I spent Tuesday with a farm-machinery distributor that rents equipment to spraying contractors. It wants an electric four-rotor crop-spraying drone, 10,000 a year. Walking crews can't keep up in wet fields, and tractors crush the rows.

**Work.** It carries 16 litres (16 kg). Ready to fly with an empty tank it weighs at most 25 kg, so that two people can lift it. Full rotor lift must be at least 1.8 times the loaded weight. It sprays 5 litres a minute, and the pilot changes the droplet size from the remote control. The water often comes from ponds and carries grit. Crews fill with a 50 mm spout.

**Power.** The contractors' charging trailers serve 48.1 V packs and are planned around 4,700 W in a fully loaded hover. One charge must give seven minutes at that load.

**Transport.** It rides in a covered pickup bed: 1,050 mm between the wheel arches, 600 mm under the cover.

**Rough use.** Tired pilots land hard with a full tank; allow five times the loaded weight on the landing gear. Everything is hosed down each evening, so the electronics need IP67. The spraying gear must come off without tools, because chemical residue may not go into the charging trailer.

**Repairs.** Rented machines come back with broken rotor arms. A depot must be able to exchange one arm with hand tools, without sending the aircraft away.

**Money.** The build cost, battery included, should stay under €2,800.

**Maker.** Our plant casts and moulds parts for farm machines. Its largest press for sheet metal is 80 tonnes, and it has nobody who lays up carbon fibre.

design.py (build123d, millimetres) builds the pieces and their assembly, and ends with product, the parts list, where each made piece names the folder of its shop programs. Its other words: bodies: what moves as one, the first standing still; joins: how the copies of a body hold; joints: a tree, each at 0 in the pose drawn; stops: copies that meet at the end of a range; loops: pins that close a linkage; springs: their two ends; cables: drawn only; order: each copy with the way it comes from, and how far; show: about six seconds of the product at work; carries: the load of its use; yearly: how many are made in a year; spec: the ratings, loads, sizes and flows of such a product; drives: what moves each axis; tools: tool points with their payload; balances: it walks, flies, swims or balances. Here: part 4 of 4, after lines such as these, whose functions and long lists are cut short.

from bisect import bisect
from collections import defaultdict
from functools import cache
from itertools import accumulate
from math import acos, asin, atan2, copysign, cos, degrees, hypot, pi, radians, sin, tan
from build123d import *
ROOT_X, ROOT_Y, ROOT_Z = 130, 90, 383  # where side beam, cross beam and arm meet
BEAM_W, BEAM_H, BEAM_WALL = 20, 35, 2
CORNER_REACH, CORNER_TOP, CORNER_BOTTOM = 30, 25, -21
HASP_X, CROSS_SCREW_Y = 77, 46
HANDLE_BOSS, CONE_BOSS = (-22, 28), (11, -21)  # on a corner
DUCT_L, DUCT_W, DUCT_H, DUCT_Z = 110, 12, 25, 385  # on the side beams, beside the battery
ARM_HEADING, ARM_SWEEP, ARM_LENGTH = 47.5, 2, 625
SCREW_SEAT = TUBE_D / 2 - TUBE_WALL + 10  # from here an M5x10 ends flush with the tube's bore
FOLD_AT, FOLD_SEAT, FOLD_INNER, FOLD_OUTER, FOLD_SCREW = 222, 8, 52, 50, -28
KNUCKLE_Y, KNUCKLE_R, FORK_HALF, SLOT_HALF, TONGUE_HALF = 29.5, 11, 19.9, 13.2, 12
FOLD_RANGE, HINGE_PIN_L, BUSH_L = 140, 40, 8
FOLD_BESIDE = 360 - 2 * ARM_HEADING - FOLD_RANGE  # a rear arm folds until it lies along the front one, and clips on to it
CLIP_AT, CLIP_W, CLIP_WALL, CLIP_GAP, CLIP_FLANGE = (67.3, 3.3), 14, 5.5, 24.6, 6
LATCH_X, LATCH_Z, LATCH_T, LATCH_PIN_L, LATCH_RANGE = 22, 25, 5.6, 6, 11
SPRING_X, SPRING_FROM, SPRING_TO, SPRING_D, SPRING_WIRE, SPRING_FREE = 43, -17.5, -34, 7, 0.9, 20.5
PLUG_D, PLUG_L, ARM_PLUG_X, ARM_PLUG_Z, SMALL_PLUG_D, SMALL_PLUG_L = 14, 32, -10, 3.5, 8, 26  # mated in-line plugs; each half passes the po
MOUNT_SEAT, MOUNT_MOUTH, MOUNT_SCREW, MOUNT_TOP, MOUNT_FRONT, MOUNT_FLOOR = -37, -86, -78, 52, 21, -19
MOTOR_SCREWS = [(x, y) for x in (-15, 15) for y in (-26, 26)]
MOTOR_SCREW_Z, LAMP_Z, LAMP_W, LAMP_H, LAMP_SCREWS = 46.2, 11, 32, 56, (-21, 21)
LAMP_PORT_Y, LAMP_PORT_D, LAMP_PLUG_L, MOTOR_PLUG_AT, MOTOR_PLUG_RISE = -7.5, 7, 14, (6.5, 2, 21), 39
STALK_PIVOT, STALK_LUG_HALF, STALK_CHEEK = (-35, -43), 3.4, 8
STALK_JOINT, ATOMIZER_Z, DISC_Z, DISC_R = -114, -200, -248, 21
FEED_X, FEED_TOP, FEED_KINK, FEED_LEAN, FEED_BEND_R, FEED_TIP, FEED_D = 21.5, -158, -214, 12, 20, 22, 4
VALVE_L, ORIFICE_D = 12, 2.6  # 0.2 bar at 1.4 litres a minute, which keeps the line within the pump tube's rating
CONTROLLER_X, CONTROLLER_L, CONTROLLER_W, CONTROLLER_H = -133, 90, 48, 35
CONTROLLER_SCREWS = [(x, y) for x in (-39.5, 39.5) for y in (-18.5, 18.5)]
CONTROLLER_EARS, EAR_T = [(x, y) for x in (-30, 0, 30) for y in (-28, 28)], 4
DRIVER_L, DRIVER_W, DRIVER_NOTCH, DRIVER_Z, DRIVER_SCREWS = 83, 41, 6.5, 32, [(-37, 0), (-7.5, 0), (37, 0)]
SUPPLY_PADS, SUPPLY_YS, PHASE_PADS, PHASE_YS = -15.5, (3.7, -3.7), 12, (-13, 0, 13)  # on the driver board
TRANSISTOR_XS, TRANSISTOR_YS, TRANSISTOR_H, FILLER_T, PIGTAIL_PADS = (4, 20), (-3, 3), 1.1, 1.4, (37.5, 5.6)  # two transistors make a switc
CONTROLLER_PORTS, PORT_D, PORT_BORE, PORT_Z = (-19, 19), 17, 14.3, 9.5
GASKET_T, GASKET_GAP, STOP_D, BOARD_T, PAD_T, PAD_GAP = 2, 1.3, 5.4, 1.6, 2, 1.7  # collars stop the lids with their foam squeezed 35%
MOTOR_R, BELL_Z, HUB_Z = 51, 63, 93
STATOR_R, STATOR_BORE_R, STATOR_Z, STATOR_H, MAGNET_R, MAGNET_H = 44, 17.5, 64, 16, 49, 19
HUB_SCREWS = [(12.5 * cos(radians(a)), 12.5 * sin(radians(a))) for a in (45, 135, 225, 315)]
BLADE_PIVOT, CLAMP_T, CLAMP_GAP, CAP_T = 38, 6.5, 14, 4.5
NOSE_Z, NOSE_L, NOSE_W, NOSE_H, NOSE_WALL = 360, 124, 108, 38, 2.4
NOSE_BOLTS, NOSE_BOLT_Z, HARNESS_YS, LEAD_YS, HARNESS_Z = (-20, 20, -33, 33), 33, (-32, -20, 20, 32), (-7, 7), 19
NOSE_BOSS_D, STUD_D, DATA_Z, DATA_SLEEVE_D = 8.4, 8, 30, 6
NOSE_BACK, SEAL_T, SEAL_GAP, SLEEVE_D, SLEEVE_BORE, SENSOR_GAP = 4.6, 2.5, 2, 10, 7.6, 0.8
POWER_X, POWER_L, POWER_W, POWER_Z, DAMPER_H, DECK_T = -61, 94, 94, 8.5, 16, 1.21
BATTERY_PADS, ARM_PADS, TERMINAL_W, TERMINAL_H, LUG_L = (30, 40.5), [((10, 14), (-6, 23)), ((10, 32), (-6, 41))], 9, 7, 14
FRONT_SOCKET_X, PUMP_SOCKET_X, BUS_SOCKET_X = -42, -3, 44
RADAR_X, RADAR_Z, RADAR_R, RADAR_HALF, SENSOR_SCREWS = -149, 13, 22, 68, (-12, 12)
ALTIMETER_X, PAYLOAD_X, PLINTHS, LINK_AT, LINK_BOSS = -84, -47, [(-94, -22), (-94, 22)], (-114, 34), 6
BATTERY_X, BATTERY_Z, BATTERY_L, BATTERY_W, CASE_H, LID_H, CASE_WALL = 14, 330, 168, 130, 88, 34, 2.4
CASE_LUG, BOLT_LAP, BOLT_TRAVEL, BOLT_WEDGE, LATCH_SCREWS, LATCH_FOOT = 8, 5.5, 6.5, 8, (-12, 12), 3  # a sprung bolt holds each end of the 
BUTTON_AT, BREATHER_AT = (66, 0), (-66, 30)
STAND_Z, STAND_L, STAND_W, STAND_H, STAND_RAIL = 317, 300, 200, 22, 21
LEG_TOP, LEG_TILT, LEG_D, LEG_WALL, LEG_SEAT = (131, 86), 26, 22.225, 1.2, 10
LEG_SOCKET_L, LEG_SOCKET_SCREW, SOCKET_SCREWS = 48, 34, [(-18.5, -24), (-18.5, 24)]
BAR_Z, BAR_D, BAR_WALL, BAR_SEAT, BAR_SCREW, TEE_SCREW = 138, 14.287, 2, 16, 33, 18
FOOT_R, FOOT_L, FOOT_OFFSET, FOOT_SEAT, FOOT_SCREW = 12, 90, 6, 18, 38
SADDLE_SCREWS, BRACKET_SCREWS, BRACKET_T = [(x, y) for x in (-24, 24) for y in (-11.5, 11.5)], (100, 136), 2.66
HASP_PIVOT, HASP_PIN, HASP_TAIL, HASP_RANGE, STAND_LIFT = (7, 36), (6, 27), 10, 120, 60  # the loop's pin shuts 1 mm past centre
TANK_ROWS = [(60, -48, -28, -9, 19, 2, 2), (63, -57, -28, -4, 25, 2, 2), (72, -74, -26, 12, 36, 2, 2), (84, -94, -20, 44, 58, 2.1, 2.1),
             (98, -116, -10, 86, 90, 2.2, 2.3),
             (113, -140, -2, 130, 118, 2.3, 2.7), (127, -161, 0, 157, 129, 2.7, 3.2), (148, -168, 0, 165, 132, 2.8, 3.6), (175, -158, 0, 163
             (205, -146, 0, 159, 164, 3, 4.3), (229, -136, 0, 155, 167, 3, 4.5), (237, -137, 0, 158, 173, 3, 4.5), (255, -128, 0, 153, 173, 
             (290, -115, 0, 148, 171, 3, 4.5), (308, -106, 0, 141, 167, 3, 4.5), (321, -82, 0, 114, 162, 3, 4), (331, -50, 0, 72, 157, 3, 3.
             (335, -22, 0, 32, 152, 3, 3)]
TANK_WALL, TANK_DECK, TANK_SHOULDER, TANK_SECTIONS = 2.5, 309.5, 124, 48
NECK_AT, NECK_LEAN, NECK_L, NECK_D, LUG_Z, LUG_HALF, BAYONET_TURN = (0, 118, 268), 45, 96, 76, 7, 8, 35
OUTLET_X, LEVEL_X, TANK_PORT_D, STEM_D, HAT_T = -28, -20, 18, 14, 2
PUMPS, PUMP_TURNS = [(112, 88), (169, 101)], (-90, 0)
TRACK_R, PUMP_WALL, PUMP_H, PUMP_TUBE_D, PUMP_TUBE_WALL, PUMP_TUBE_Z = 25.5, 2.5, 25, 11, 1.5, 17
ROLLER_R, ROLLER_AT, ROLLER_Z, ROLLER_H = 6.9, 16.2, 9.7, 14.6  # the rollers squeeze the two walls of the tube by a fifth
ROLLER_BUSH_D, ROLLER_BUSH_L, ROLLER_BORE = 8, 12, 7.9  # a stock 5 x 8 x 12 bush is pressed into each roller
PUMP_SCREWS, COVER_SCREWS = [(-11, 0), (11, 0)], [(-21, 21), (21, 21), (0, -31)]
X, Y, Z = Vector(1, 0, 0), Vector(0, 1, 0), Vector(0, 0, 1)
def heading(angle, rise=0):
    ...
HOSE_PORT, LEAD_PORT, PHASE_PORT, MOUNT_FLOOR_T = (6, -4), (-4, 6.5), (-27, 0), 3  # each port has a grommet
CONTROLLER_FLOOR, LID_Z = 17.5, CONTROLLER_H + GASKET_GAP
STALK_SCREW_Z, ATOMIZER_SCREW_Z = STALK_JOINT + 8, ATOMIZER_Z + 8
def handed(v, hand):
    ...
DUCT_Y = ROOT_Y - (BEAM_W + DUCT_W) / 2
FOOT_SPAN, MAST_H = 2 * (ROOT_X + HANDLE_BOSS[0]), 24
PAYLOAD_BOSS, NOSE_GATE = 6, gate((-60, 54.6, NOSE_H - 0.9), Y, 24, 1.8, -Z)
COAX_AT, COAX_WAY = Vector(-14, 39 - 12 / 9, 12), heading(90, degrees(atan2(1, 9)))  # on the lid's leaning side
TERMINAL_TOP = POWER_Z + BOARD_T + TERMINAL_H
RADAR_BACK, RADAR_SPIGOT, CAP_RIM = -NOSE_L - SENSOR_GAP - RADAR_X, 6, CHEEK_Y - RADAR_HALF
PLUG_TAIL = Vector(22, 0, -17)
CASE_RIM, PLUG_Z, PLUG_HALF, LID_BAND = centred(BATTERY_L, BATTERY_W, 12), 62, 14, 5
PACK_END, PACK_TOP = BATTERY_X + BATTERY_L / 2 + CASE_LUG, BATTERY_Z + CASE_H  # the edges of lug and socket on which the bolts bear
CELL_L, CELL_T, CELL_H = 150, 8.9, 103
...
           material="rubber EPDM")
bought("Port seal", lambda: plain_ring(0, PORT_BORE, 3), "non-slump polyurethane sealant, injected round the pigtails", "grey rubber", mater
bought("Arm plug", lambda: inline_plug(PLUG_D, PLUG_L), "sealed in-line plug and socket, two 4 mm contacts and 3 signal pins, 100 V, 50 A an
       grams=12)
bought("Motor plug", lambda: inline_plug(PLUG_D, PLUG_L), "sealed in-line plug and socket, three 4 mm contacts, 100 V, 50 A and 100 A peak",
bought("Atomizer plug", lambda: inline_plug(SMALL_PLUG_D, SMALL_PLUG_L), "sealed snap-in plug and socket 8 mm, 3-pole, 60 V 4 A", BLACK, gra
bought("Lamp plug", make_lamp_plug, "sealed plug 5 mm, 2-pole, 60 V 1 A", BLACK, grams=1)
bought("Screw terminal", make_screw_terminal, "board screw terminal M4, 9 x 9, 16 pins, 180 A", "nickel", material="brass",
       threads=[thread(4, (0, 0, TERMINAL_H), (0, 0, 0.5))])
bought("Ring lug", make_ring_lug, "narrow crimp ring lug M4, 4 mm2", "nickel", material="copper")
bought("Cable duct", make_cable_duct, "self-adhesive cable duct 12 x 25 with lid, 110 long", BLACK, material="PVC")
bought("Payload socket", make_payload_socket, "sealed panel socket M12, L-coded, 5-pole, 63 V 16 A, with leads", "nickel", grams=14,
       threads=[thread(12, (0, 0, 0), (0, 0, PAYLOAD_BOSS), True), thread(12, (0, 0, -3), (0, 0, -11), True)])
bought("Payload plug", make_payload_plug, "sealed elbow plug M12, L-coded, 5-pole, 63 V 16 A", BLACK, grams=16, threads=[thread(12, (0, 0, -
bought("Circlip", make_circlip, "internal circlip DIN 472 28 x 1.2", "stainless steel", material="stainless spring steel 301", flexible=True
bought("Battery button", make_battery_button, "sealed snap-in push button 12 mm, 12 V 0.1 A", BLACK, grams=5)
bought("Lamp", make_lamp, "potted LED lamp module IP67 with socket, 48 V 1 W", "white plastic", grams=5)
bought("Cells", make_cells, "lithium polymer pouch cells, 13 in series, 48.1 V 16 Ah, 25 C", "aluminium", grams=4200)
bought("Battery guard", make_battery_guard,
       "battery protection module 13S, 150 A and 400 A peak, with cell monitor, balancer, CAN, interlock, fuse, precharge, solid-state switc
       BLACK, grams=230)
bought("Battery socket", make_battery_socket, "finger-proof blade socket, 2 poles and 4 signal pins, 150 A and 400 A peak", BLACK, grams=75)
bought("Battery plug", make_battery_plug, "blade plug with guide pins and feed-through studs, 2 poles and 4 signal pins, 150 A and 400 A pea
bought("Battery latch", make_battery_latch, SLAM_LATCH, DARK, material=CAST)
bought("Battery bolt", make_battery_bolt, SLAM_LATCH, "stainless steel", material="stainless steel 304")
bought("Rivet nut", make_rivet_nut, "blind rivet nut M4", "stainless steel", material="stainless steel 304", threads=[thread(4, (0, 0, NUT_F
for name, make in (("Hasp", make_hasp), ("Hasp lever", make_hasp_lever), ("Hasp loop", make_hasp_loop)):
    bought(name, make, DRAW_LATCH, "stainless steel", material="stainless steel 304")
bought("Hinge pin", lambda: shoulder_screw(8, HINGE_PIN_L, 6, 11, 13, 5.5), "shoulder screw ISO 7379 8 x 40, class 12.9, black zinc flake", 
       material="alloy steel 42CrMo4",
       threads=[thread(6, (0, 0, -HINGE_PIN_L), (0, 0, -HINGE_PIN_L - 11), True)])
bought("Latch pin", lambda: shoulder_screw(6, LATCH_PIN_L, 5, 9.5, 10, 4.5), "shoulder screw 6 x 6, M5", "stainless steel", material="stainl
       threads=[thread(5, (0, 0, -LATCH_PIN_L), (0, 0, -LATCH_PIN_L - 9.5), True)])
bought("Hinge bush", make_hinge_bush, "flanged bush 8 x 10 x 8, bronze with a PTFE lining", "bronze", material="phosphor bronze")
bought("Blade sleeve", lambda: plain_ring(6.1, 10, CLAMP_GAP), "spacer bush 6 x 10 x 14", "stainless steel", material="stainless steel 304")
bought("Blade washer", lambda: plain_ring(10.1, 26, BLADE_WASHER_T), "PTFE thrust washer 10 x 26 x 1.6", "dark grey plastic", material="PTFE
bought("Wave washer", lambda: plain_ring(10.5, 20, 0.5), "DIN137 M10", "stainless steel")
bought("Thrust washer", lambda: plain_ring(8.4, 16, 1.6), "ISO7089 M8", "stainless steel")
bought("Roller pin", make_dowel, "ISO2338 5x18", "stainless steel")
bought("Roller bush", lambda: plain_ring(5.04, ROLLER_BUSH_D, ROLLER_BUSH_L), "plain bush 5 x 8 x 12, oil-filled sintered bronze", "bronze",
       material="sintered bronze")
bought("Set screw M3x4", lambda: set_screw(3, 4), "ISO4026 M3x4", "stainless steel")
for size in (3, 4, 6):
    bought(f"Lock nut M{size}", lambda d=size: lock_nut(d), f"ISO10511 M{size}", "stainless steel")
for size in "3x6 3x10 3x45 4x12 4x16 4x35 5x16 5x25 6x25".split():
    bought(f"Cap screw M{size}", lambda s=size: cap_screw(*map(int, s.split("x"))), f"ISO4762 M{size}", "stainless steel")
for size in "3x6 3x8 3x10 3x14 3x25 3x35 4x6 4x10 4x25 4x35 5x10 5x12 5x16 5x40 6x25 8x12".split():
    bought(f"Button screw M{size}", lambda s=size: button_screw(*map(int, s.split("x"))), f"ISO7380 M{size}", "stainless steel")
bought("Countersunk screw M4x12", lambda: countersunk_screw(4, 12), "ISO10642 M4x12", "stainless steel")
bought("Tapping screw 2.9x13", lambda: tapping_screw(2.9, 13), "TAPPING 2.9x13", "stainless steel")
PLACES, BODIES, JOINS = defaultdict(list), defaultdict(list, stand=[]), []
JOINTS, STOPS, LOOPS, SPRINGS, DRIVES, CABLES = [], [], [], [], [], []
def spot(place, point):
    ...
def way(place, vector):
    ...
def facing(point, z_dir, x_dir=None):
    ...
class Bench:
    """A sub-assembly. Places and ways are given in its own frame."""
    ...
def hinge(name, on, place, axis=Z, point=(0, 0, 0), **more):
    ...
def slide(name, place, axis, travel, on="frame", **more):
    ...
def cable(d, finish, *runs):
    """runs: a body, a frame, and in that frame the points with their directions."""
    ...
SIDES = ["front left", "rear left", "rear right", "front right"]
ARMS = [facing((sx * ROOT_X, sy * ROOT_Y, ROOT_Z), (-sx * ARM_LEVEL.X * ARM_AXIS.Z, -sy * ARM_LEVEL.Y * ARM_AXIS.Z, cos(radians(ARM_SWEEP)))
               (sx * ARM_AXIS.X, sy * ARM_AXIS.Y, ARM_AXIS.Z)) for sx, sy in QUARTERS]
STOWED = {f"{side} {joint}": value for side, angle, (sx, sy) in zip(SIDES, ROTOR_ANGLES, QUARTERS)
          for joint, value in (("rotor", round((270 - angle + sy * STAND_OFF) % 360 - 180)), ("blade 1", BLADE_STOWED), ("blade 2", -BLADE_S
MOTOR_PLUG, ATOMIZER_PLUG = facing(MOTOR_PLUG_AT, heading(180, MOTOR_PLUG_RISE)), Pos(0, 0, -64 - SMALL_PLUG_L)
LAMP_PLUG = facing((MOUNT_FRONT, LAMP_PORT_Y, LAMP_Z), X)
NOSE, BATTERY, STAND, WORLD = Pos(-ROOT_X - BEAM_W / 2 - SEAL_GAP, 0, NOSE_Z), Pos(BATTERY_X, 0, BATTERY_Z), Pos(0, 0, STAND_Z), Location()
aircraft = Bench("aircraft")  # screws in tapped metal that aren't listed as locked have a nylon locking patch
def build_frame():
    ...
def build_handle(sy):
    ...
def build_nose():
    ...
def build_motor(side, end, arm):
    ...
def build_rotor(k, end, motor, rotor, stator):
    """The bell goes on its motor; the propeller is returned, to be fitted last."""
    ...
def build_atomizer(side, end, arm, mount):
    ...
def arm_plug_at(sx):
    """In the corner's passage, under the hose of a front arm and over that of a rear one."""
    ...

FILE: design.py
def build_arm(k):
    side, hand, root = SIDES[k], QUARTERS[k][0] * QUARTERS[k][1], ARMS[k]
    fold, end, box = Pos(FOLD_AT, 0, 0), Pos(ARM_LENGTH, 0, 0), Pos(ARM_LENGTH + CONTROLLER_X, 0, 0)
    latch_name, fork = f"Latch {'A' if hand > 0 else 'B'}", f"Inner socket-{k + 1}"
    ahead = side.replace("rear", "front")
    first, reach = ({}, FOLD_RANGE) if side == ahead else ({f"{ahead} latch": LATCH_RANGE, f"{ahead} fold": FOLD_RANGE}, FOLD_BESIDE)
    arm = hinge(f"{side} fold", "frame", root * fold, hand * Z, (0, hand * KNUCKLE_Y, 0), range=[0, reach], after={f"{side} latch": LATCH_RANGE, **STOWED, **first},
                holds_by=[f"{latch_name}-{k // 2 + 1}", fork])
    lever = hinge(f"{side} latch", arm, root * fold, hand * Z, (LATCH_X, 0, LATCH_Z), range=[0, LATCH_RANGE])
    outer = Bench(f"{side} outer arm", root, arm)
    outer_tube = outer.put("Outer tube")
    socket = outer.put("Outer socket", fold * Rot(0 if hand > 0 else 180, 0, 0), -X, 50, glue=outer_tube)
    outer.fasten("Button screw M5x12", [(FOLD_AT + LATCH_X, 0, -LATCH_Z)], -Z, locked=socket)
    for up in (1, -1):
        outer.put("Hinge bush", fold * facing((0, hand * KNUCKLE_Y, up * TONGUE_HALF), up * Z), up * Z, 25, press=socket)
    mount = outer.put("Motor mount", end, X, 60, glue=outer_tube)
    if side == ahead:
        outer.fasten("Button screw M5x10", [(ARM_LENGTH + MOUNT_SCREW, 0, -SCREW_SEAT)], -Z, locked=mount)
        folded = [socket, fork]
    else:
        clip = outer.put("Arm clip", end * Pos(MOUNT_SCREW, 0, 0) * Rot(0, 0, 0 if hand > 0 else 180), -Z, 15)
        outer.fasten("Button screw M5x16", [(ARM_LENGTH + MOUNT_SCREW, 0, -SCREW_SEAT - CLIP_FLANGE)], -Z, locked=mount)
        folded = [clip, f"Outer tube-{SIDES.index(ahead) + 1}"]
    for port in (HOSE_PORT, LEAD_PORT):
        outer.put("Grommet 10", end * Pos(*port, MOUNT_FLOOR), -Z, 8, snap=mount)
    # The controller is closed on the bench: its pigtails are soldered to the bare board, and fed through the ports as the tray goes on
    controller = Bench(f"{side} controller", root * box, arm)
    sink = controller.put("Controller lid")
    controller.put("Gap filler", Pos(0, 0, DRIVER_Z + BOARD_T), -Z, 10, glue=sink)
    controller.put("Driver board", Pos(0, 0, DRIVER_Z), -Z, 10)
    controller.fasten("Button screw M3x6", [(x, y, DRIVER_Z) for x, y in DRIVER_SCREWS], -Z)
    controller.put("Controller gasket", Pos(0, 0, CONTROLLER_H), -Z, 20)
    tray = controller.put("Controller body", Location(), -Z, 20)
    controller.fasten("Cap screw M3x10", [(x, y, CONTROLLER_H - EAR_T) for x, y in CONTROLLER_EARS], -Z)
    controller.step(seals := [controller.copy("Port seal", Pos(x, 0, CONTROLLER_FLOOR - 3)) for x in CONTROLLER_PORTS], in_place="poured")
    JOINS.extend([seal, tray, "glue"] for seal in seals)
    outer.take(controller, Z, 20)
    outer.put("Controller saddle", box, -Z, 20)
    outer.fasten("Cap screw M3x45", [spot(box, (x, y, -4)) for x, y in CONTROLLER_SCREWS], -Z, locked=sink)
    front = end * facing((MOUNT_FRONT, 0, LAMP_Z), X, Y)
    outer.put("Lamp plug", end * LAMP_PLUG, -X, 8, press=outer.put("Lamp", front, X, 15, glue=mount))
    outer.put("Motor plug", end * MOTOR_PLUG, Z, 45)
    motor, rotor, stator = build_motor(side, root * end, arm)
    propeller = build_rotor(k, root * end, motor, rotor, stator)
    outer.take(motor, Z, 15)
    outer.fasten("Countersunk screw M4x12", [spot(end, (x, y, MOTOR_SCREW_Z)) for x, y in MOTOR_SCREWS], -Z, locked=f"Motor base-{k + 1}")
    outer.put("Lamp cap", front, X, 35)
    outer.fasten("Cap screw M3x6", [spot(front, (0, y, 2.5)) for y in LAMP_SCREWS], X)
    outer.take(build_atomizer(side, root * end, arm, mount), -Z, 45)
    outer.bolt("Button screw M6x25", (ARM_LENGTH + STALK_PIVOT[0], 0, STALK_PIVOT[1]), hand * Y, STALK_CHEEK)
    aircraft.take(outer, way(root, X), 25)
    aircraft.step([aircraft.copy("Arm plug", root * facing(arm_plug_at(QUARTERS[k][0]), X))], path=[[55 * v for v in way(root, -X)], [0, 0, 120]])
    pins = Bench(side, root * fold)
    pins.steps = aircraft.steps
    pins.put("Hinge pin", Pos(0, hand * KNUCKLE_Y, FORK_HALF), Z, 50)
    pins.fasten("Lock nut M6", [(0, hand * KNUCKLE_Y, FORK_HALF - HINGE_PIN_L)], -Z)
    latch = pins.put(latch_name, Location(), Z, 45, lever)
    pins.put("Latch pin", Pos(LATCH_X, 0, LATCH_Z + LATCH_PIN_L), Z, 18, arm, glue=socket)  # medium thread locker
    seats = [(SPRING_X, hand * y, 0) for y in (SPRING_FROM, SPRING_TO)]
    spring = pins.put("Latch spring", facing(seats[0], -hand * Y), -Z, 30, arm)
    SPRINGS.append({"copy": spring, "from": [arm, spot(pins.frame, seats[0])], "to": [lever, spot(pins.frame, seats[1])]})
    STOPS.extend({"joint": arm, "at": angle, "between": pair} for angle, pair in ((0, [socket, fork]), (reach, folded)))
    STOPS.extend({"joint": lever, "at": angle, "between": [latch, other]} for angle, other in ((0, fork), (LATCH_RANGE, socket)))
    return propeller

def build_pump(stand, n, place):
    name = f"{('left', 'right')[n]} pump"
    hinge(name, "stand", place)
    pump = Bench(name, place, "stand")
    pump.steps = stand.steps
    pump.step(motor := [pump.copy("Pump motor"), pump.copy("Pump shaft", body=name)], -Z, 30)
    housing = pump.put("Pump housing", Location(), Z, 25)
    pump.fasten("Button screw M3x10", [(x, y, PUMP_WALL) for x, y in PUMP_SCREWS], Z)
    rotor = pump.put("Pump rotor", Location(), Z, 25, name)
    for i, p in enumerate(ROLLERS):
        pump.put("Roller pin", Pos(p + Z * ROTOR_Z), Z, 25, name, press=rotor)
        joint = hinge(f"{name} roller {i + 1}", name, place, Z, p + Z * PUMP_TUBE_Z)
        roller = Bench(joint, place * Pos(p + Z * ROLLER_Z), joint)
        shell = roller.put("Pump roller")
        roller.put("Roller bush", Pos(0, 0, (ROLLER_H - ROLLER_BUSH_L) / 2), Z, 15, press=shell)
        pump.take(roller, Z, 20)
    hose = pump.put("Pump tube", Pos(0, 0, PUMP_TUBE_Z), Z, 20, clamp=housing)
    pump.put("Pump cover", Pos(0, 0, PUMP_H), Z, 10)
    pump.fasten("Tapping screw 2.9x13", [(x, y, PUMP_H + PUMP_WALL) for x, y in COVER_SCREWS], Z)
    for x, piece, port in PUMP_PORTS[n]:
        pump.put(piece, facing((x, -PUMP_TUBE_TAIL, PUMP_TUBE_Z), Y, port), -Y, 15, press=hose)
    DRIVES.append({"joint": name, "by": motor, "rated": 0.85, "peak": 1.7, "speed": 600 * 6, "brake": False})


PUMP_PORTS = [[(PUMP_TUBE_R, "Hose tee", Z), (-PUMP_TUBE_R, "Hose elbow", heading(0, 45))],
              [(-PUMP_TUBE_R, "Hose elbow", heading(0, 70)), (PUMP_TUBE_R, "Hose elbow", Z)]]  # inlet, outlet
BRACKET_Y = BAR_Y - BAR_D / 2
PUMP_PLACES = [facing((x, BRACKET_Y - BRACKET_T, z), -Y, X) * Rot(0, 0, turn) for (x, z), turn in zip(PUMPS, PUMP_TURNS)]
NECK = facing(Vector(NECK_AT) + NECK_WAY * NECK_L, NECK_WAY, X)


def leg_frames(sx, sy):
    """The frames of a leg's socket, tube, tee and foot."""
    top, down = Vector(sx * LEG_TOP[0], sy * LEG_TOP[1], STAND_Z), Vector(sx * LEG_LEAN, sy * LEG_LEAN, -cos(radians(LEG_TILT)))
    socket = Pos(top) * Rot(0, 0, degrees(atan2(sy, sx)))
    return socket, socket * facing((0, 0, 0), LEG_WAY.cross(Y), LEG_WAY), *[facing(top + down * at, (0, -down.Y, -down.Z), -sx * X) for at in (TEE_AT, FOOT_AT)]


def build_hasp(side, sx, sy):
    """As the lever is raised, the loop slides up the keeper's face and out of its hook."""
    hasp = Bench(f"{side} hasp", STAND * Pos(sx * HASP_X, sy * STAND_W / 2, 0) * Rot(0, 0, 0 if sy > 0 else 180), "stand")
    hasp.steps = aircraft.steps
    lever = hinge(hasp.name, "stand", hasp.frame, X, (0, *HASP_PIVOT), range=[0, HASP_RANGE], holds_by="hand")
    loop = hinge(f"{side} hasp loop", lever, hasp.frame, X, (0, *HASP_PIN))
    hasp.step(parts := [hasp.copy("Hasp"), hasp.copy("Hasp lever", body=lever), hasp.copy("Hasp loop", body=loop)], path=[[0, sy * 0.3, 6], [0, sy * 25, 0]])
    hasp.fasten("Button screw M3x8", [(x, 1.5, HASP_Z) for x in HASP_SCREWS], Y)
    LOOPS.append({"between": ["frame", loop], "type": "slot", "at": spot(hasp.frame, (0, *HASP_BAR)), "axis": [1, 0, 0], "along": [0, 0, 1]})
    STOPS.extend({"joint": lever, "at": angle, "between": parts[:2]} for angle in (0, HASP_RANGE))


def build_stand(keepers):
    stand = Bench("stand", body="stand")
    stand.steps = aircraft.steps
    slide("lift off stand", STAND * Pos(-CONE_AT[0], -CONE_AT[1], CONE_TOP), Z, STAND_LIFT, "stand", moves="frame", comes_out=True,
          after={f"{side} hasp": HASP_RANGE for side in SIDES}, holds_by=["Hasp loop-1", keepers[-1, -1]])
    frame = stand.put("Stand frame", STAND, -Z, 40)
    for (sx, sy), side in zip(QUARTERS, SIDES):
        build_hasp(side, sx, sy)
        socket = leg_frames(sx, sy)[0]
        stand.put("Leg socket", socket, -Z, 20)
        stand.fasten("Button screw M5x16", [spot(socket, (x, y, -FLANGE_T)) for x, y in SOCKET_SCREWS], -Z)
        stand.put("Tank pad", Pos(sx * PAD_X, sy * ROOT_Y, STAND_Z - TANK_PAD[1]), -Z, 15, glue=frame)
    tank = Bench("tank", body="stand")
    shell = tank.put("Tank", NECK_UP.inverse())
    for piece, at, inward in (("Outlet", (OUTLET_X, 0, TANK_ROWS[0][0]), Z), ("Level sensor", (LEVEL_X, 0, TANK_DECK - 0.15), -Z)):
        tank.put(piece, facing(at, inward, X), -inward, 15, press=tank.put("Tank grommet", facing(at, inward), -inward, 12, press=shell))
    stand.take(tank, -Z, 120)
    for sy in (-1, 1):
        bar = Bench(f"crossbar {1 + (sy > 0)}", Pos(0, sy * BAR_Y, BAR_Z) * Rot(0, 0, 0 if sy > 0 else 180), "stand")
        bar.put("Pump crossbar" if sy > 0 else "Crossbar")
        for up in (1, -1):
            bar.put("Tank rest", facing((0, 0, 0), up * Z, up * X), up * Z, 15)
        for x, y in SADDLE_SCREWS:
            bar.bolt("Button screw M3x14", (x, y, 0), -Z if x > 0 else Z, REST_EAR)
        for sx in (-1, 1):
            tee = bar.frame.inverse() * leg_frames(sx, sy)[2]
            for half, side in (("A", Y), ("B", -Y)):
                bar.put(f"Tee half {half}", tee, way(tee, side), 15)
            bar.bolt("Button screw M3x25", spot(tee, X * BAR_SCREW), TEE_Y, BAR_FLAT)
        if sy > 0:
            bar.put("Pump bracket", bar.frame.inverse() * facing((0, BRACKET_Y, 0), -Y, X), -Y, 10)
            for x in BRACKET_SCREWS:
                bar.bolt("Button screw M4x25", (x, -BRACKET_T / 2, 0), Y, (BAR_D + BRACKET_T) / 2)
            for n, place in enumerate(PUMP_PLACES):
                build_pump(bar, n, place)
        stand.take(bar, (0, sy * 0.4, -1), 40)
    for (sx, sy), side in zip(QUARTERS, SIDES):
        socket, along, tee, foot = leg_frames(sx, sy)
        leg, outward = Bench(f"{side} leg", foot, "stand"), -sx * sy * Y
        leg.put("Leg A" if sx == sy else "Leg B", foot.inverse() * along)
        leg.put("Foot half B", Location(), -Y, 15, weld=leg.put("Foot half A", Location(), Y, 15))  # vibration-welded
        leg.bolt("Button screw M4x35", LEG_UP * FOOT_SCREW, outward, LEG_FLAT)
        stand.take(leg, way(along, X), 230)
        stand.bolt("Button screw M4x35", spot(tee, LEG_UP * TEE_SCREW), Vector(way(tee, outward)), LEG_FLAT)
        stand.fasten("Cap screw M4x35", [spot(socket, SOCKET_BOLT)], Vector(way(socket, LEG_OUT)))
    cap = Bench("tank cap", NECK * Pos(0, 0, CAP_LIFT), "stand")
    lid = cap.put("Tank cap")
    cap.put("Cap seal", Pos(0, 0, -CAP_SEAL_T), -Z, 25)
    cap.put("Vent", Pos(0, 0, 2.6), Z, 10, snap=lid)
    stand.take(cap, NECK_WAY, 25, turn={"at": spot(NECK, (0, 0, 0)), "axis": way(NECK, Z), "angle": BAYONET_TURN})
    JOINS.append([lid, shell, "snap"])  # a bayonet with a detent, turned by hand
    aircraft.put("Payload plug", NOSE * Pos(PAYLOAD_X, 0, 0), -Z, 12)


def build_battery():
    bolts, drawn = {}, {}
    for sx, end in ((-1, "front"), (1, "rear")):
        latch = Bench(f"{end} battery bolt", facing((sx * PACK_END, 0, PACK_TOP), Z, sx * X))
        latch.steps, drawn[latch.name] = aircraft.steps, BOLT_TRAVEL
        latch.step(parts := [latch.copy("Battery bolt", body=slide(latch.name, latch.frame, X, BOLT_TRAVEL)), latch.copy("Battery latch")], Z, 10)
        latch.fasten("Cap screw M4x12", [(ROOT_X - PACK_END, y, BEAM_TOP + LATCH_FOOT - PACK_TOP) for y in LATCH_SCREWS], Z)
        STOPS.extend({"joint": latch.name, "at": at, "between": pair}
                     for at, pair in ((0, [parts[0], "Battery case-1" if sx > 0 else "Battery socket-1"]), (BOLT_TRAVEL, parts)))
        bolts[parts[0]] = [sx * BOLT_TRAVEL, 0, 0]
    battery = Bench("battery", BATTERY, slide("battery", BATTERY, Z, CASE_H + 20, after=drawn, comes_out=True, holds_by=["Battery bolt-2", "Battery case-1"]))
    case = battery.put("Battery case")
    cells = battery.put("Cells", Pos(0, 0, CASE_WALL), Z, 95, glue=case)
    battery.put("Battery guard", Pos(0, 0, CASE_WALL + CELL_H), Z, 10, glue=cells)
    battery.put("Battery socket", Location(), Z, 40)
    lid = battery.put("Battery lid", Pos(0, 0, CASE_H), Z, 40, weld=case)
    battery.put("Battery button", Pos(*BUTTON_AT, CASE_H + LID_H), Z, 15, snap=lid)
    battery.put("Vent", Pos(*BREATHER_AT, CASE_H + LID_H), Z, 10, snap=lid)
    for sy in (-1, 1):
        lean = heading(90 * sy, 3)
        for x in (-26, -2):
            battery.put("Battery grip", facing((x, sy * (BATTERY_W / 2 - 2.5 - 13 * tan(radians(3))), CASE_H + LID_BAND + 13), lean, X), lean, 5, glue=lid)
    aircraft.take(battery, Z, 135, aside=bolts)


KEEPERS = build_frame()
build_nose()
for sy in (-1, 1):
    build_handle(sy)
PROPELLERS = [build_arm(k) for k in range(4)]
build_stand(KEEPERS)
for k, propeller in enumerate(PROPELLERS):
    aircraft.take(propeller, way(propeller.frame, Z), 15)
    aircraft.fasten("Cap screw M4x35", [spot(propeller.frame, (x, y, CLAMP_T + CLAMP_GAP + CAP_T)) for x, y in HUB_SCREWS], Vector(way(propeller.frame, Z)),
                    propeller.body, f"Motor bell-{k + 1}")
build_battery()


# Cables and hoses

SLEEVE, RED_LEAD, HOSE = "black rubber", "red rubber", "black plastic"


def mirrored(points, sx, sy):
    return [((sx * x, sy * y, z), (sx * a, sy * b, c)) for (x, y, z), (a, b, c) in points]


def coil(start, end, radius, angle, turns, narrower=0, ramp=20):
    """Points and ways of a heat-set coil in an arm tube; it draws out as the arm folds, and springs back as it opens. It may start narrower."""
    def at(x):
        run = min(x - start, ramp) ** 2 / (2 * ramp) + max(x - start - ramp, 0) - max(x - end + ramp, 0) ** 2 / (2 * ramp)
        r = radius - narrower * cos(pi / 2 * min((x - start) / (2 * ramp), 1)) ** 2
        return Vector(x, r, 0).rotate(Axis.X, angle + 360 * turns * run / (end - start - ramp))

    return [(at(x), at(x + 0.01) - at(x - 0.01)) for x in (start + (end - start) * k / 10 for k in range(11))]


def lay_arm(k):
    """Harness and hose from the centre frame through corner, tube and fold."""
    (sx, sy), side, root = QUARTERS[k], SIDES[k], ARMS[k]
    arm, hand, box, end = f"{side} fold", sx * sy, root * Pos(ARM_LENGTH + CONTROLLER_X, 0, 0), root * Pos(ARM_LENGTH, 0, 0)
    z, y, back, plug = NOSE_Z + HARNESS_Z, HARNESS_YS[2 + (sx > 0)], BEAM_W / 2 - ROOT_X, arm_plug_at(sx)
    if sx < 0:
        harness = [((back + 24.5, y + 24.5, z + 3), Y), ((-103.5, 63.5, z + 2), (-0.68, 0.73, 0))]
        hose = [((102, 39, 386), (0, 1, 0.4)), ((102.5, 54, 393), (0, 1, 0.3)), ((84, 73.5, 396), -X), ((DUCT_L / 2, DUCT_Y, 393), -X), ((-70, DUCT_Y, 392), -X),
                ((-101, 69, 390.5), -X)]
    else:
        harness = [((-95.5, 51, 372), (0.35, 1, -0.15)), ((-70, DUCT_Y - 1, 375), (1, 0.12, 0.25)), ((-DUCT_L / 2, DUCT_Y, 378), (1, 0, 0.1)),
                   ((DUCT_L / 2, DUCT_Y, 385), (1, 0, 0.05)), ((97, 69, 387), (1, -0.05, 0))]
        hose = [((101.8, y + 18.2, z - 2), Y)]
    # In the nose the harness parts into its two power cores and its bus lead
    fork, bus_z = -NOSE_BACK - 2, POWER_Z + BOARD_T + 2.5
    for (x, pad_y), dy, finish in zip(ARM_PADS[sx > 0], (-1.8, 1.8), (RED_LEAD, SLEEVE)):
        cable(3.5, finish, ("frame", NOSE, *mirrored([((POWER_X + x + LUG_L, pad_y, TERMINAL_TOP + 2.4), X), ((fork - 10, y + dy, HARNESS_Z + 1), X),
                                                      ((fork, y + dy, HARNESS_Z + 1), X)], 1, sy)))
    cable(2, SLEEVE, ("frame", NOSE, ((POWER_X + BUS_SOCKET_X, sy * y, bus_z), X), ((fork, sy * y, HARNESS_Z - 2.5), X)))
    cable(8, SLEEVE, ("frame", NOSE, ((fork, sy * y, HARNESS_Z), X)), ("frame", WORLD, *mirrored([((back, y, z), X), *harness], 1, sy)), ("frame", root, (plug, X)))

    def slack(radius, level):
        return (("frame", root, *coil(ARM_PLUG_X + PLUG_L, FOLD_AT - 10, radius, 90 * sx, -2.25 * sy, radius - sx * level)),
                (arm, root, *coil(FOLD_AT + 10, 412, hand * radius, 0, -2 * sy)))

    port, beside = CONTROLLER_PORTS[0], plug - Z * sx * (PLUG_D / 2 + 3.5)
    cable(8, SLEEVE, *slack(7.5, plug.Z),
          (arm, box, ((port - 22, hand * 2, -2.5), X), ((port - 1, hand, 10), heading(0, 60)), ((SUPPLY_PADS, 0, DRIVER_Z), heading(0, 86))))
    cable(6, HOSE, ("frame", WORLD, *mirrored([((-back, y, z), -X), *hose], 1, sy)), ("frame", root, (beside, X)), *slack(-8.5, beside.Z),
          (arm, box, ((-50, -5 * hand, -6.5), X), ((40, 0, -8), X)),
          (arm, end, ((-45, 0, -6.5), X), ((-14, -3, -1), X), ((*HOSE_PORT, -17.5), heading(0, -70)), ((FEED_X, 0, -64), -Z), ((FEED_X, 0, FEED_TOP + VALVE_L), -Z)))
    lay_pigtails(arm, box, end)


def lay_pigtails(arm, box, end):
    """From the controller to the plugs of motor, atomizer and lamp."""
    port = CONTROLLER_PORTS[1]
    for pad_y, y, (x, bunched) in zip(PHASE_YS, (-3.6, 0, 3.6), ((-28, -1.8), (-24.9, 0), (-28, 1.8))):
        inlet, rise = Vector(MOTOR_PLUG_AT) + Y * y, heading(180, MOTOR_PLUG_RISE)
        cable(3.5, SLEEVE, (arm, box, ((PHASE_PADS, pad_y, DRIVER_Z), (0.2, -pad_y / 16, -1)), ((port - 2.8, y, 14.5), (0.25, 0, -1)), ((port + 11, y, 1.5), X)),
              (arm, end, ((-39, y, 2), X), ((-12, inlet.Y, 3.6), (1, 0, -0.05)), ((-0.5, inlet.Y, 1.2), X), (inlet, rise)))
        cable(3.5, SLEEVE, (arm, end, (inlet + rise * PLUG_L, rise), ((x, bunched, MOUNT_TOP + 2), (-0.1, 0, 1)), ((x - 1, bunched, STATOR_Z - 3.5), (-0.2, 0, 1))))
    cable(3, SLEEVE, (arm, box, ((*PIGTAIL_PADS, DRIVER_Z), (-0.5, 0, -1)), ((port + 3.2, 2.5, 15), -Z), ((port + 14, 3, 4.5), X)),
          (arm, end, ((-70, 7.5, 3), (1, 0.05, -0.15)), ((-36, 8, -2), X), ((-15, 7.5, -2.5), X), ((*LEAD_PORT, -14), -Z), ((0, 0, -52), -Z)),
          (arm, end * ATOMIZER_PLUG, (Z * SMALL_PLUG_L, -Z)))
    cable(3, SLEEVE, (arm, end * ATOMIZER_PLUG, ((0, 0, 0), -Z)), (arm, end, ((4.5, 0, STALK_SCREW_Z), -Z), ((0, 0, ATOMIZER_Z + 24), -Z)))
    cable(2, SLEEVE, (arm, box, (handed((*PIGTAIL_PADS, DRIVER_Z), -1), (-0.5, 0, -1)), ((port + 3.2, -2.5, 15), -Z), ((port + 14, -3, 6), X)),
          (arm, end, ((-36, -5.5, 6.5), X)), (arm, end * LAMP_PLUG, (-Z * LAMP_PLUG_L, Z)))


def lay_pack():
    """Flat copper braids of 2 x 12, a tap from each end of every cell, the bus and the button's lead."""
    top, fan = CASE_WALL + CELL_H, 0.88
    for y, finish in zip(LEAD_YS, (RED_LEAD, SLEEVE)):
        cable(2, finish, ("battery", BATTERY, ((68, copysign(6 * CELL_T, y), top), Z), ((55, copysign(6 * CELL_T * fan, y), top + 8), -X)))
    for y, finish in zip((*LEAD_YS, 0), (RED_LEAD, SLEEVE, SLEEVE)):
        cable(2, finish, ("battery", BATTERY, ((-55, y, top + 5), -X), ((-70, y, top + 4), -X), ((-76.8, y, 102), -Z), ((-78.5, y, CASE_H), -Z)))
    for y in ((k - 6.5) * CELL_T for k in range(14)):
        cable(1, RED_LEAD, ("battery", BATTERY, ((72, y, top), Z), ((68.5, y, top + 3.3), -X), ((55, y * fan, top + 3.3), -X)))
    cable(2, SLEEVE, ("battery", BATTERY, ((BUTTON_AT[0] - 5.4, 0, CASE_H + LID_H - 10), -X), ((55, 0, CASE_H + LID_H - 10), -X)))


def lay_avionics():
    top, unit_z, front, socket_x = POWER_Z + BOARD_T, POWER_Z + BOARD_T + DAMPER_H + DECK_T + 7.5, POWER_X - 31, POWER_X + FRONT_SOCKET_X
    cable(4, SLEEVE, ("frame", NOSE, ((SEAL_GAP + BEAM_W, 0, DATA_Z), -X), ((-8, 0, DATA_Z), -X), ((POWER_X + 27, -2, unit_z), -X)))  # the pack's bus
    for y in (-15, 23):  # flight computer and radio
        cable(3, SLEEVE, ("frame", NOSE, ((socket_x, y, top), Z), ((socket_x + 1.5, y, unit_z - 9.5), Z), ((front, y, unit_z), X)))
    cable(3, SLEEVE, ("frame", NOSE, ((RADAR_X + RADAR_BACK + RADAR_SPIGOT, 0, RADAR_Z), X), ((socket_x, 11, top + 1.5), (0.5, 0.8, -0.3))))
    cable(3, SLEEVE, ("frame", NOSE, ((ALTIMETER_X, 0, -SENSOR_GAP), Z), ((ALTIMETER_X, 0, top + 1), Z), ((ALTIMETER_X - 9.5, 0, top + 10.5), -X),
                      ((socket_x, 0, top), -Z)))
    cable(2, SLEEVE, ("frame", NOSE, ((*LINK_AT, LINK_BOSS), Z), ((LINK_AT[0] + 3, 31, unit_z - 9), Z), ((front - 10, 29, unit_z), X), ((front, 29, unit_z), X)))
    for sy in (-1, 1):
        x, y, z = -FOOT_SPAN / 2, ROOT_Y + HANDLE_BOSS[1], ROOT_Z + CORNER_TOP
        cable(2, SLEEVE, ("frame", WORLD, *mirrored([((x - 2, y, z + MAST_H - 7), (-0.4, 0, -1)), ((x - 9, y, z + 11), -X), ((x - 18, y, z + 11), -X),
                                                     ((-156, 85, z + 6), -Y)], 1, sy)),
              ("frame", NOSE, *mirrored([(COAX_AT + Z * (NOSE_H + GASKET_GAP) + COAX_WAY * out, -COAX_WAY) for out in (4, -5)], 1, sy),
               ((-22, 21 + 6 * sy, unit_z + 5), (-0.7, 0.5 * (sy < 0), -0.7)), ((POWER_X + 27, 21 + 6 * sy, unit_z), -X)))
    # Five cores to the payload socket, and from its plug three leads over the tank's deck
    for dx, y in ((-2, -1.3), (-2, 1.3), (1, -2.6), (1, 0), (1, 2.6)):
        cable(2, SLEEVE, ("frame", NOSE, ((POWER_X + PUMP_SOCKET_X, y, top + 5 + dx), X), ((PAYLOAD_X + dx - 6.5, y, top + 6 + dx), X),
                          ((PAYLOAD_X + dx, y, top - 0.5 + dx), -Z), ((PAYLOAD_X + dx, y, PAYLOAD_BOSS), -Z)))
    for n, (dx, y) in enumerate(((-1, -1.7), (-1, 1.7), (1.9, 0))):
        out = ("frame", NOSE, (PLUG_TAIL + Vector(PAYLOAD_X, y, dx), X))
        if n == 2:
            cable(3, SLEEVE, out, ("stand", WORLD, ((-124, 0, 344), X), ((-70, 0, TANK_DECK + 6), X), ((LEVEL_X - 14, 0, TANK_DECK + 6), X)))
        else:
            x, z, dy = *PUMPS[n], 3.4 * n
            down_leg = [((166 - dy, 92, 290), (0.1, 1, -0.6)), ((176 - dy, 150 + dy, 210), (0.25, 0.45, -1)), ((182 - dy, 180 + dy, 145 + dy), (-0.2, 0.6, -1)),
                        ((x + 8, 214, z + 12), (-0.5, 0, -0.9))]
            cable(3, SLEEVE, out, ("stand", WORLD, ((-124, 12 + dy, 344), X), ((-70, 28 + dy, TANK_DECK + 4), X), ((138, 33 + dy, TANK_DECK + 3.5), X),
                                   *down_leg),
                  ("stand", PUMP_PLACES[n], ((0, 0, -BRACKET_T - 62), Z)))


def mouth(n, k, port=X, leaving=1):
    """A mouth of a pump's fitting, and the way of the hose there."""
    x, _, first = PUMP_PORTS[n][k]
    return "stand", PUMP_PLACES[n] * facing((x, -PUMP_TUBE_TAIL, PUMP_TUBE_Z), Y, first), (port * 11 - Z * 6.5, port * leaving)


def lay_hoses():
    inlets = [("frame", WORLD, ((ROOT_X + BEAM_W / 2 + MANIFOLD_X, sy * MANIFOLD_Y, NOSE_Z + HARNESS_Z - 18), Z)) for sy in (-1, 1)]
    cable(10, HOSE, ("stand", Pos(OUTLET_X, 0, TANK_ROWS[0][0]), (OUTLET_BEND + OUTLET_WAY * 22, OUTLET_WAY)),
          ("stand", WORLD, ((48, 48, 47), (0.6, 0.75, 0.25))), mouth(0, 0, X, -1))
    cable(10, HOSE, mouth(0, 0, Y), ("stand", WORLD, ((92, 110, 33), (1, -0.6, -0.5)), ((128, 86, 20), (1, -0.5, 0)), ((159, 76, 40), (0.35, 0.2, 1))),
          mouth(1, 0, X, -1))
    cable(8, HOSE, mouth(0, 1), ("stand", WORLD, ((108, 45, 92), (0.45, -1, 0.12)), ((160, -70, 108), (0.4, -1, 0.25)), ((180, -112, 142), (0.1, -0.25, 1)),
                                 ((164, -90, 225), (-0.15, 0.5, 1)), ((158, -45, 300), (0, 0.5, 1))), inlets[0])
    cable(8, HOSE, mouth(1, 1), ("stand", WORLD, ((180, 60, 110), (-0.1, -0.4, 1)), ((168, 35, 215), (-0.1, -0.1, 1))), inlets[1])


for k in range(4):
    lay_arm(k)
lay_pack()
lay_avionics()
lay_hoses()


@cache
def shape(piece):
    return SHAPES[piece]()


def copies(piece):
    return [shape(piece).moved(place) for place in PLACES[piece]]


if __name__ == "__main__":
    assembly = Compound(children=[
        *copies("Corner A"),  # Corner A
        *copies("Corner B"),  # Corner B
        *copies("Side beam"),  # Side beam
        *copies("Cross beam"),  # Cross beam
        *copies("Keeper"),  # Keeper
        *copies("Handle"),  # Handle
        *copies("Front handle foot"),  # Front handle foot
        *copies("Rear handle foot"),  # Rear handle foot
        *copies("Nose"),  # Nose
        *copies("Nose lid"),  # Nose lid

        *copies("Nose gasket"),  # Nose gasket
        *copies("Radar cap"),  # Radar cap
        *copies("Power board"),  # Power board
        *copies("Deck"),  # Deck
        *copies("Battery tray"),  # Battery tray
        *copies("Battery case"),  # Battery case
        *copies("Battery lid"),  # Battery lid
        *copies("Battery grip"),  # Battery grip
        *copies("Inner tube"),  # Inner tube
        *copies("Outer tube"),  # Outer tube
        *copies("Inner socket"),  # Inner socket
        *copies("Outer socket"),  # Outer socket
        *copies("Latch A"),  # Latch A
        *copies("Latch B"),  # Latch B
        *copies("Latch spring"),  # Latch spring
        *copies("Motor mount"),  # Motor mount
        *copies("Arm clip"),  # Arm clip
        *copies("Lamp cap"),  # Lamp cap
        *copies("Controller body"),  # Controller body
        *copies("Controller saddle"),  # Controller saddle
        *copies("Controller lid"),  # Controller lid
        *copies("Controller gasket"),  # Controller gasket
        *copies("Driver board"),  # Driver board
        *copies("Motor base"),  # Motor base
        *copies("Motor bell"),  # Motor bell
        *copies("Motor shaft"),  # Motor shaft
        *copies("Bearing spacer"),  # Bearing spacer
        *copies("Blade clamp"),  # Blade clamp
        *copies("Clamp cap"),  # Clamp cap
        *copies("Blade CCW"),  # Blade CCW
        *copies("Blade CW"),  # Blade CW
        *copies("Stalk"),  # Stalk
        *copies("Atomizer housing"),  # Atomizer housing
        *copies("Feed pipe"),  # Feed pipe
        *copies("Disc"),  # Disc
        *copies("Stand frame"),  # Stand frame
        *copies("Leg socket"),  # Leg socket
        *copies("Leg A"),  # Leg A
        *copies("Leg B"),  # Leg B
        *copies("Tee half A"),  # Tee half A
        *copies("Tee half B"),  # Tee half B
        *copies("Foot half A"),  # Foot half A
        *copies("Foot half B"),  # Foot half B
        *copies("Crossbar"),  # Crossbar
        *copies("Pump crossbar"),  # Pump crossbar
        *copies("Tank rest"),  # Tank rest
        *copies("Tank"),  # Tank
        *copies("Tank cap"),  # Tank cap
        *copies("Cap seal"),  # Cap seal
        *copies("Tank pad"),  # Tank pad
        *copies("Pump bracket"),  # Pump bracket
        *copies("Pump housing"),  # Pump housing
        *copies("Pump cover"),  # Pump cover
        *copies("Pump rotor"),  # Pump rotor
        *copies("Pump roller"),  # Pump roller
        *copies("Shaft spacer"),  # Shaft spacer
        *copies("Harness seal"),  # Harness seal
        *copies("Sensor gasket"),  # Sensor gasket
        *copies("Stator"),  # Stator
        *copies("Magnet ring"),  # Magnet ring
        *copies("Bearing inner ring"),  # Bearing inner ring
        *copies("Bearing outer ring"),  # Bearing outer ring
        *copies("Atomizer motor"),  # Atomizer motor
        *copies("Atomizer shaft"),  # Atomizer shaft
        *copies("Pump motor"),  # Pump motor
        *copies("Pump shaft"),  # Pump shaft
        *copies("Pump tube"),  # Pump tube
        *copies("Hose elbow"),  # Hose elbow
        *copies("Hose tee"),  # Hose tee
        *copies("Manifold"),  # Manifold
        *copies("Outlet"),  # Outlet
        *copies("Tank grommet"),  # Tank grommet
        *copies("Check valve"),  # Check valve
        *copies("Vent"),  # Vent
        *copies("Level sensor"),  # Level sensor
        *copies("Antenna"),  # Antenna
        *copies("Link antenna"),  # Link antenna
        *copies("Radar"),  # Radar
        *copies("Altimeter"),  # Altimeter
        *copies("Flight computer"),  # Flight computer
        *copies("Radio"),  # Radio
        *copies("Damper"),  # Damper
        *copies("Thermal pad"),  # Thermal pad
        *copies("Gap filler"),  # Gap filler
        *copies("Grommet 4"),  # Grommet 4
        *copies("Grommet 10"),  # Grommet 10
        *copies("Port seal"),  # Port seal
        *copies("Arm plug"),  # Arm plug
        *copies("Motor plug"),  # Motor plug
        *copies("Atomizer plug"),  # Atomizer plug
        *copies("Lamp plug"),  # Lamp plug
        *copies("Screw terminal"),  # Screw terminal
        *copies("Ring lug"),  # Ring lug
        *copies("Cable duct"),  # Cable duct
        *copies("Payload socket"),  # Payload socket
        *copies("Payload plug"),  # Payload plug
        *copies("Circlip"),  # Circlip
        *copies("Battery button"),  # Battery button
        *copies("Lamp"),  # Lamp
        *copies("Cells"),  # Cells
        *copies("Battery guard"),  # Battery guard
        *copies("Battery socket"),  # Battery socket
        *copies("Battery plug"),  # Battery plug
        *copies("Battery latch"),  # Battery latch
        *copies("Battery bolt"),  # Battery bolt
        *copies("Rivet nut"),  # Rivet nut
        *copies("Hasp"),  # Hasp
        *copies("Hasp lever"),  # Hasp lever
        *copies("Hasp loop"),  # Hasp loop
        *copies("Hinge pin"),  # Hinge pin
        *copies("Latch pin"),  # Latch pin
        *copies("Hinge bush"),  # Hinge bush
        *copies("Blade sleeve"),  # Blade sleeve
        *copies("Blade washer"),  # Blade washer
        *copies("Wave washer"),  # Wave washer
        *copies("Thrust washer"),  # Thrust washer
        *copies("Roller pin"),  # Roller pin
        *copies("Roller bush"),  # Roller bush
        *copies("Set screw M3x4"),  # Set screw M3x4
        *copies("Lock nut M3"),  # Lock nut M3
        *copies("Lock nut M4"),  # Lock nut M4
        *copies("Lock nut M6"),  # Lock nut M6
        *copies("Cap screw M3x6"),  # Cap screw M3x6
        *copies("Cap screw M3x10"),  # Cap screw M3x10
        *copies("Cap screw M3x45"),  # Cap screw M3x45
        *copies("Cap screw M4x12"),  # Cap screw M4x12
        *copies("Cap screw M4x16"),  # Cap screw M4x16
        *copies("Cap screw M4x35"),  # Cap screw M4x35
        *copies("Cap screw M5x16"),  # Cap screw M5x16
        *copies("Cap screw M5x25"),  # Cap screw M5x25
        *copies("Cap screw M6x25"),  # Cap screw M6x25
        *copies("Button screw M3x6"),  # Button screw M3x6
        *copies("Button screw M3x8"),  # Button screw M3x8
        *copies("Button screw M3x10"),  # Button screw M3x10
        *copies("Button screw M3x14"),  # Button screw M3x14
        *copies("Button screw M3x25"),  # Button screw M3x25
        *copies("Button screw M3x35"),  # Button screw M3x35
        *copies("Button screw M4x6"),  # Button screw M4x6
        *copies("Button screw M4x10"),  # Button screw M4x10
        *copies("Button screw M4x25"),  # Button screw M4x25
        *copies("Button screw M4x35"),  # Button screw M4x35
        *copies("Button screw M5x10"),  # Button screw M5x10
        *copies("Button screw M5x12"),  # Button screw M5x12
        *copies("Button screw M5x16"),  # Button screw M5x16
        *copies("Button screw M5x40"),  # Button screw M5x40
        *copies("Button screw M6x25"),  # Button screw M6x25
        *copies("Button screw M8x12"),  # Button screw M8x12
        *copies("Countersunk screw M4x12"),  # Countersunk screw M4x12
        *copies("Tapping screw 2.9x13"),  # Tapping screw 2.9x13
    ])


def together(joint, value):
    return {f"{side} {joint}": value for side in SIDES}


def at_work(turns, spraying):
    """Neighbouring rotors turn against each other."""
    rotors = {f"{side} rotor": sx * sy * 360 * turns for side, (sx, sy) in zip(SIDES, QUARTERS)}
    return {**rotors, **together("disc", 1080 * spraying), "left pump": 360 * spraying, "right pump": -360 * spraying}


product = {
    "name": "Crop spraying quadcopter, 16 L",
    "yearly": 10000,
    "pieces": PIECES,
    "bodies": BODIES,
    "joins": JOINS,
    "joints": JOINTS,
    "stops": STOPS,
    "loops": LOOPS,
    "springs": SPRINGS,
    "drives": DRIVES,
    # Rails. 48.1 V (54.6 V full) from the 13S pack, through its guard, the blade connector and two 50 mm2 studs to the power board's screw terminals:
    #   98 A in hover, and 350 A for seconds (4 x 3,200 W at 85% from a pack sagged to 44 V), which lifts twice the take-off weight.
    #   Cells, guard and connector bear 400 A.
    #   12 V 0.6 A for flight computer and radio from either of two converters, and 12 V 0.55 A for the radars from a third; each converter has its own 1 A fuse.
    #   Each driver board makes its own 12 V and 3.3 V, which never leave it.
    # Pack: 14 cell taps to the guard, which balances the cells, reports them to the flight computer on a 4 mm CAN lead, and is off unless its interlock pin is mated.
    # Rotor motors (sensorless, no brake): three 4 mm2 PTFE leads from the arm's driver board through the motor plug, 42 A in hover and 95 A at peak torque.
    #   The arm's 8 mm harness brings CAN and 48 V on two 4 mm2 PTFE cores through the arm plug: 24 A in hover, 86 A for seconds.
    #   It has no fuse, since a blown one would drop the aircraft; the driver limits its own current.
    # Atomizer motors (own drivers, 48 V, 1.3 A and 3 A peak, PWM; 4 A fuse) and lamps (48 V; 0.25 A fuse): 3 and 2 mm pigtails of the driver board, each with its plug.
    # Pump motors (own drivers, 48 V, 1.3 A and 3.1 A peak; a 4 A fuse each) and level sensor (on the left pump's fuse): 3 mm leads through the payload plug,
    #   on a CAN bus apart from the rotors'.
    # Obstacle radar and terrain radar, flight computer and radio (12 V, CAN): 3 mm leads from the power board. RTK and link antennas: 2 mm coaxial leads to the radio.
    # It has no stop button: the remote control disarms the drivers over CAN, and the button on the pack has its guard cut every rail.
    "cables": CABLES,
    "order": aircraft.steps,
    "tools": [{"on": "Tank-1", "at": [0, 0, 200], "payload_kg": 16}],
    "balances": True,  # it flies
    "show": [
        {"move": at_work(1, 0), "seconds": 0.8},
        {"move": at_work(8, 4), "seconds": 2.6, "steady": True},
        {"move": {**{joint: angle + at_work(8, 4).get(joint, 0) for joint, angle in STOWED.items()}, **together("latch", LATCH_RANGE)}, "seconds": 1},
        {"move": {f"{side} fold": FOLD_RANGE for side in SIDES if "front" in side}, "seconds": 1.1},
        {"move": {f"{side} fold": FOLD_BESIDE for side in SIDES if "rear" in side}, "seconds": 0.8},
    ],
    "carries": [{"on": ["Tank-1"], "newtons": 160}],
    "spec": {"grams": 22000,
             "volts": 48.1, "watts": 4700,
             "loads": [{"on": "Motor base-1", "newtons": 200, "way": [0, 0, 1], "at": spot(ARMS[0], (ARM_LENGTH, 0, BELL_Z))}],  # a rotor's full thrust
             "flows": [{"of": "water", "bar": 0.03, "in": spot(NECK, (0, 0, -12)),
                        "out": list(Vector(OUTLET_X, 0, TANK_ROWS[0][0]) + OUTLET_BEND + OUTLET_WAY * 20), "bore": 8}]},
}
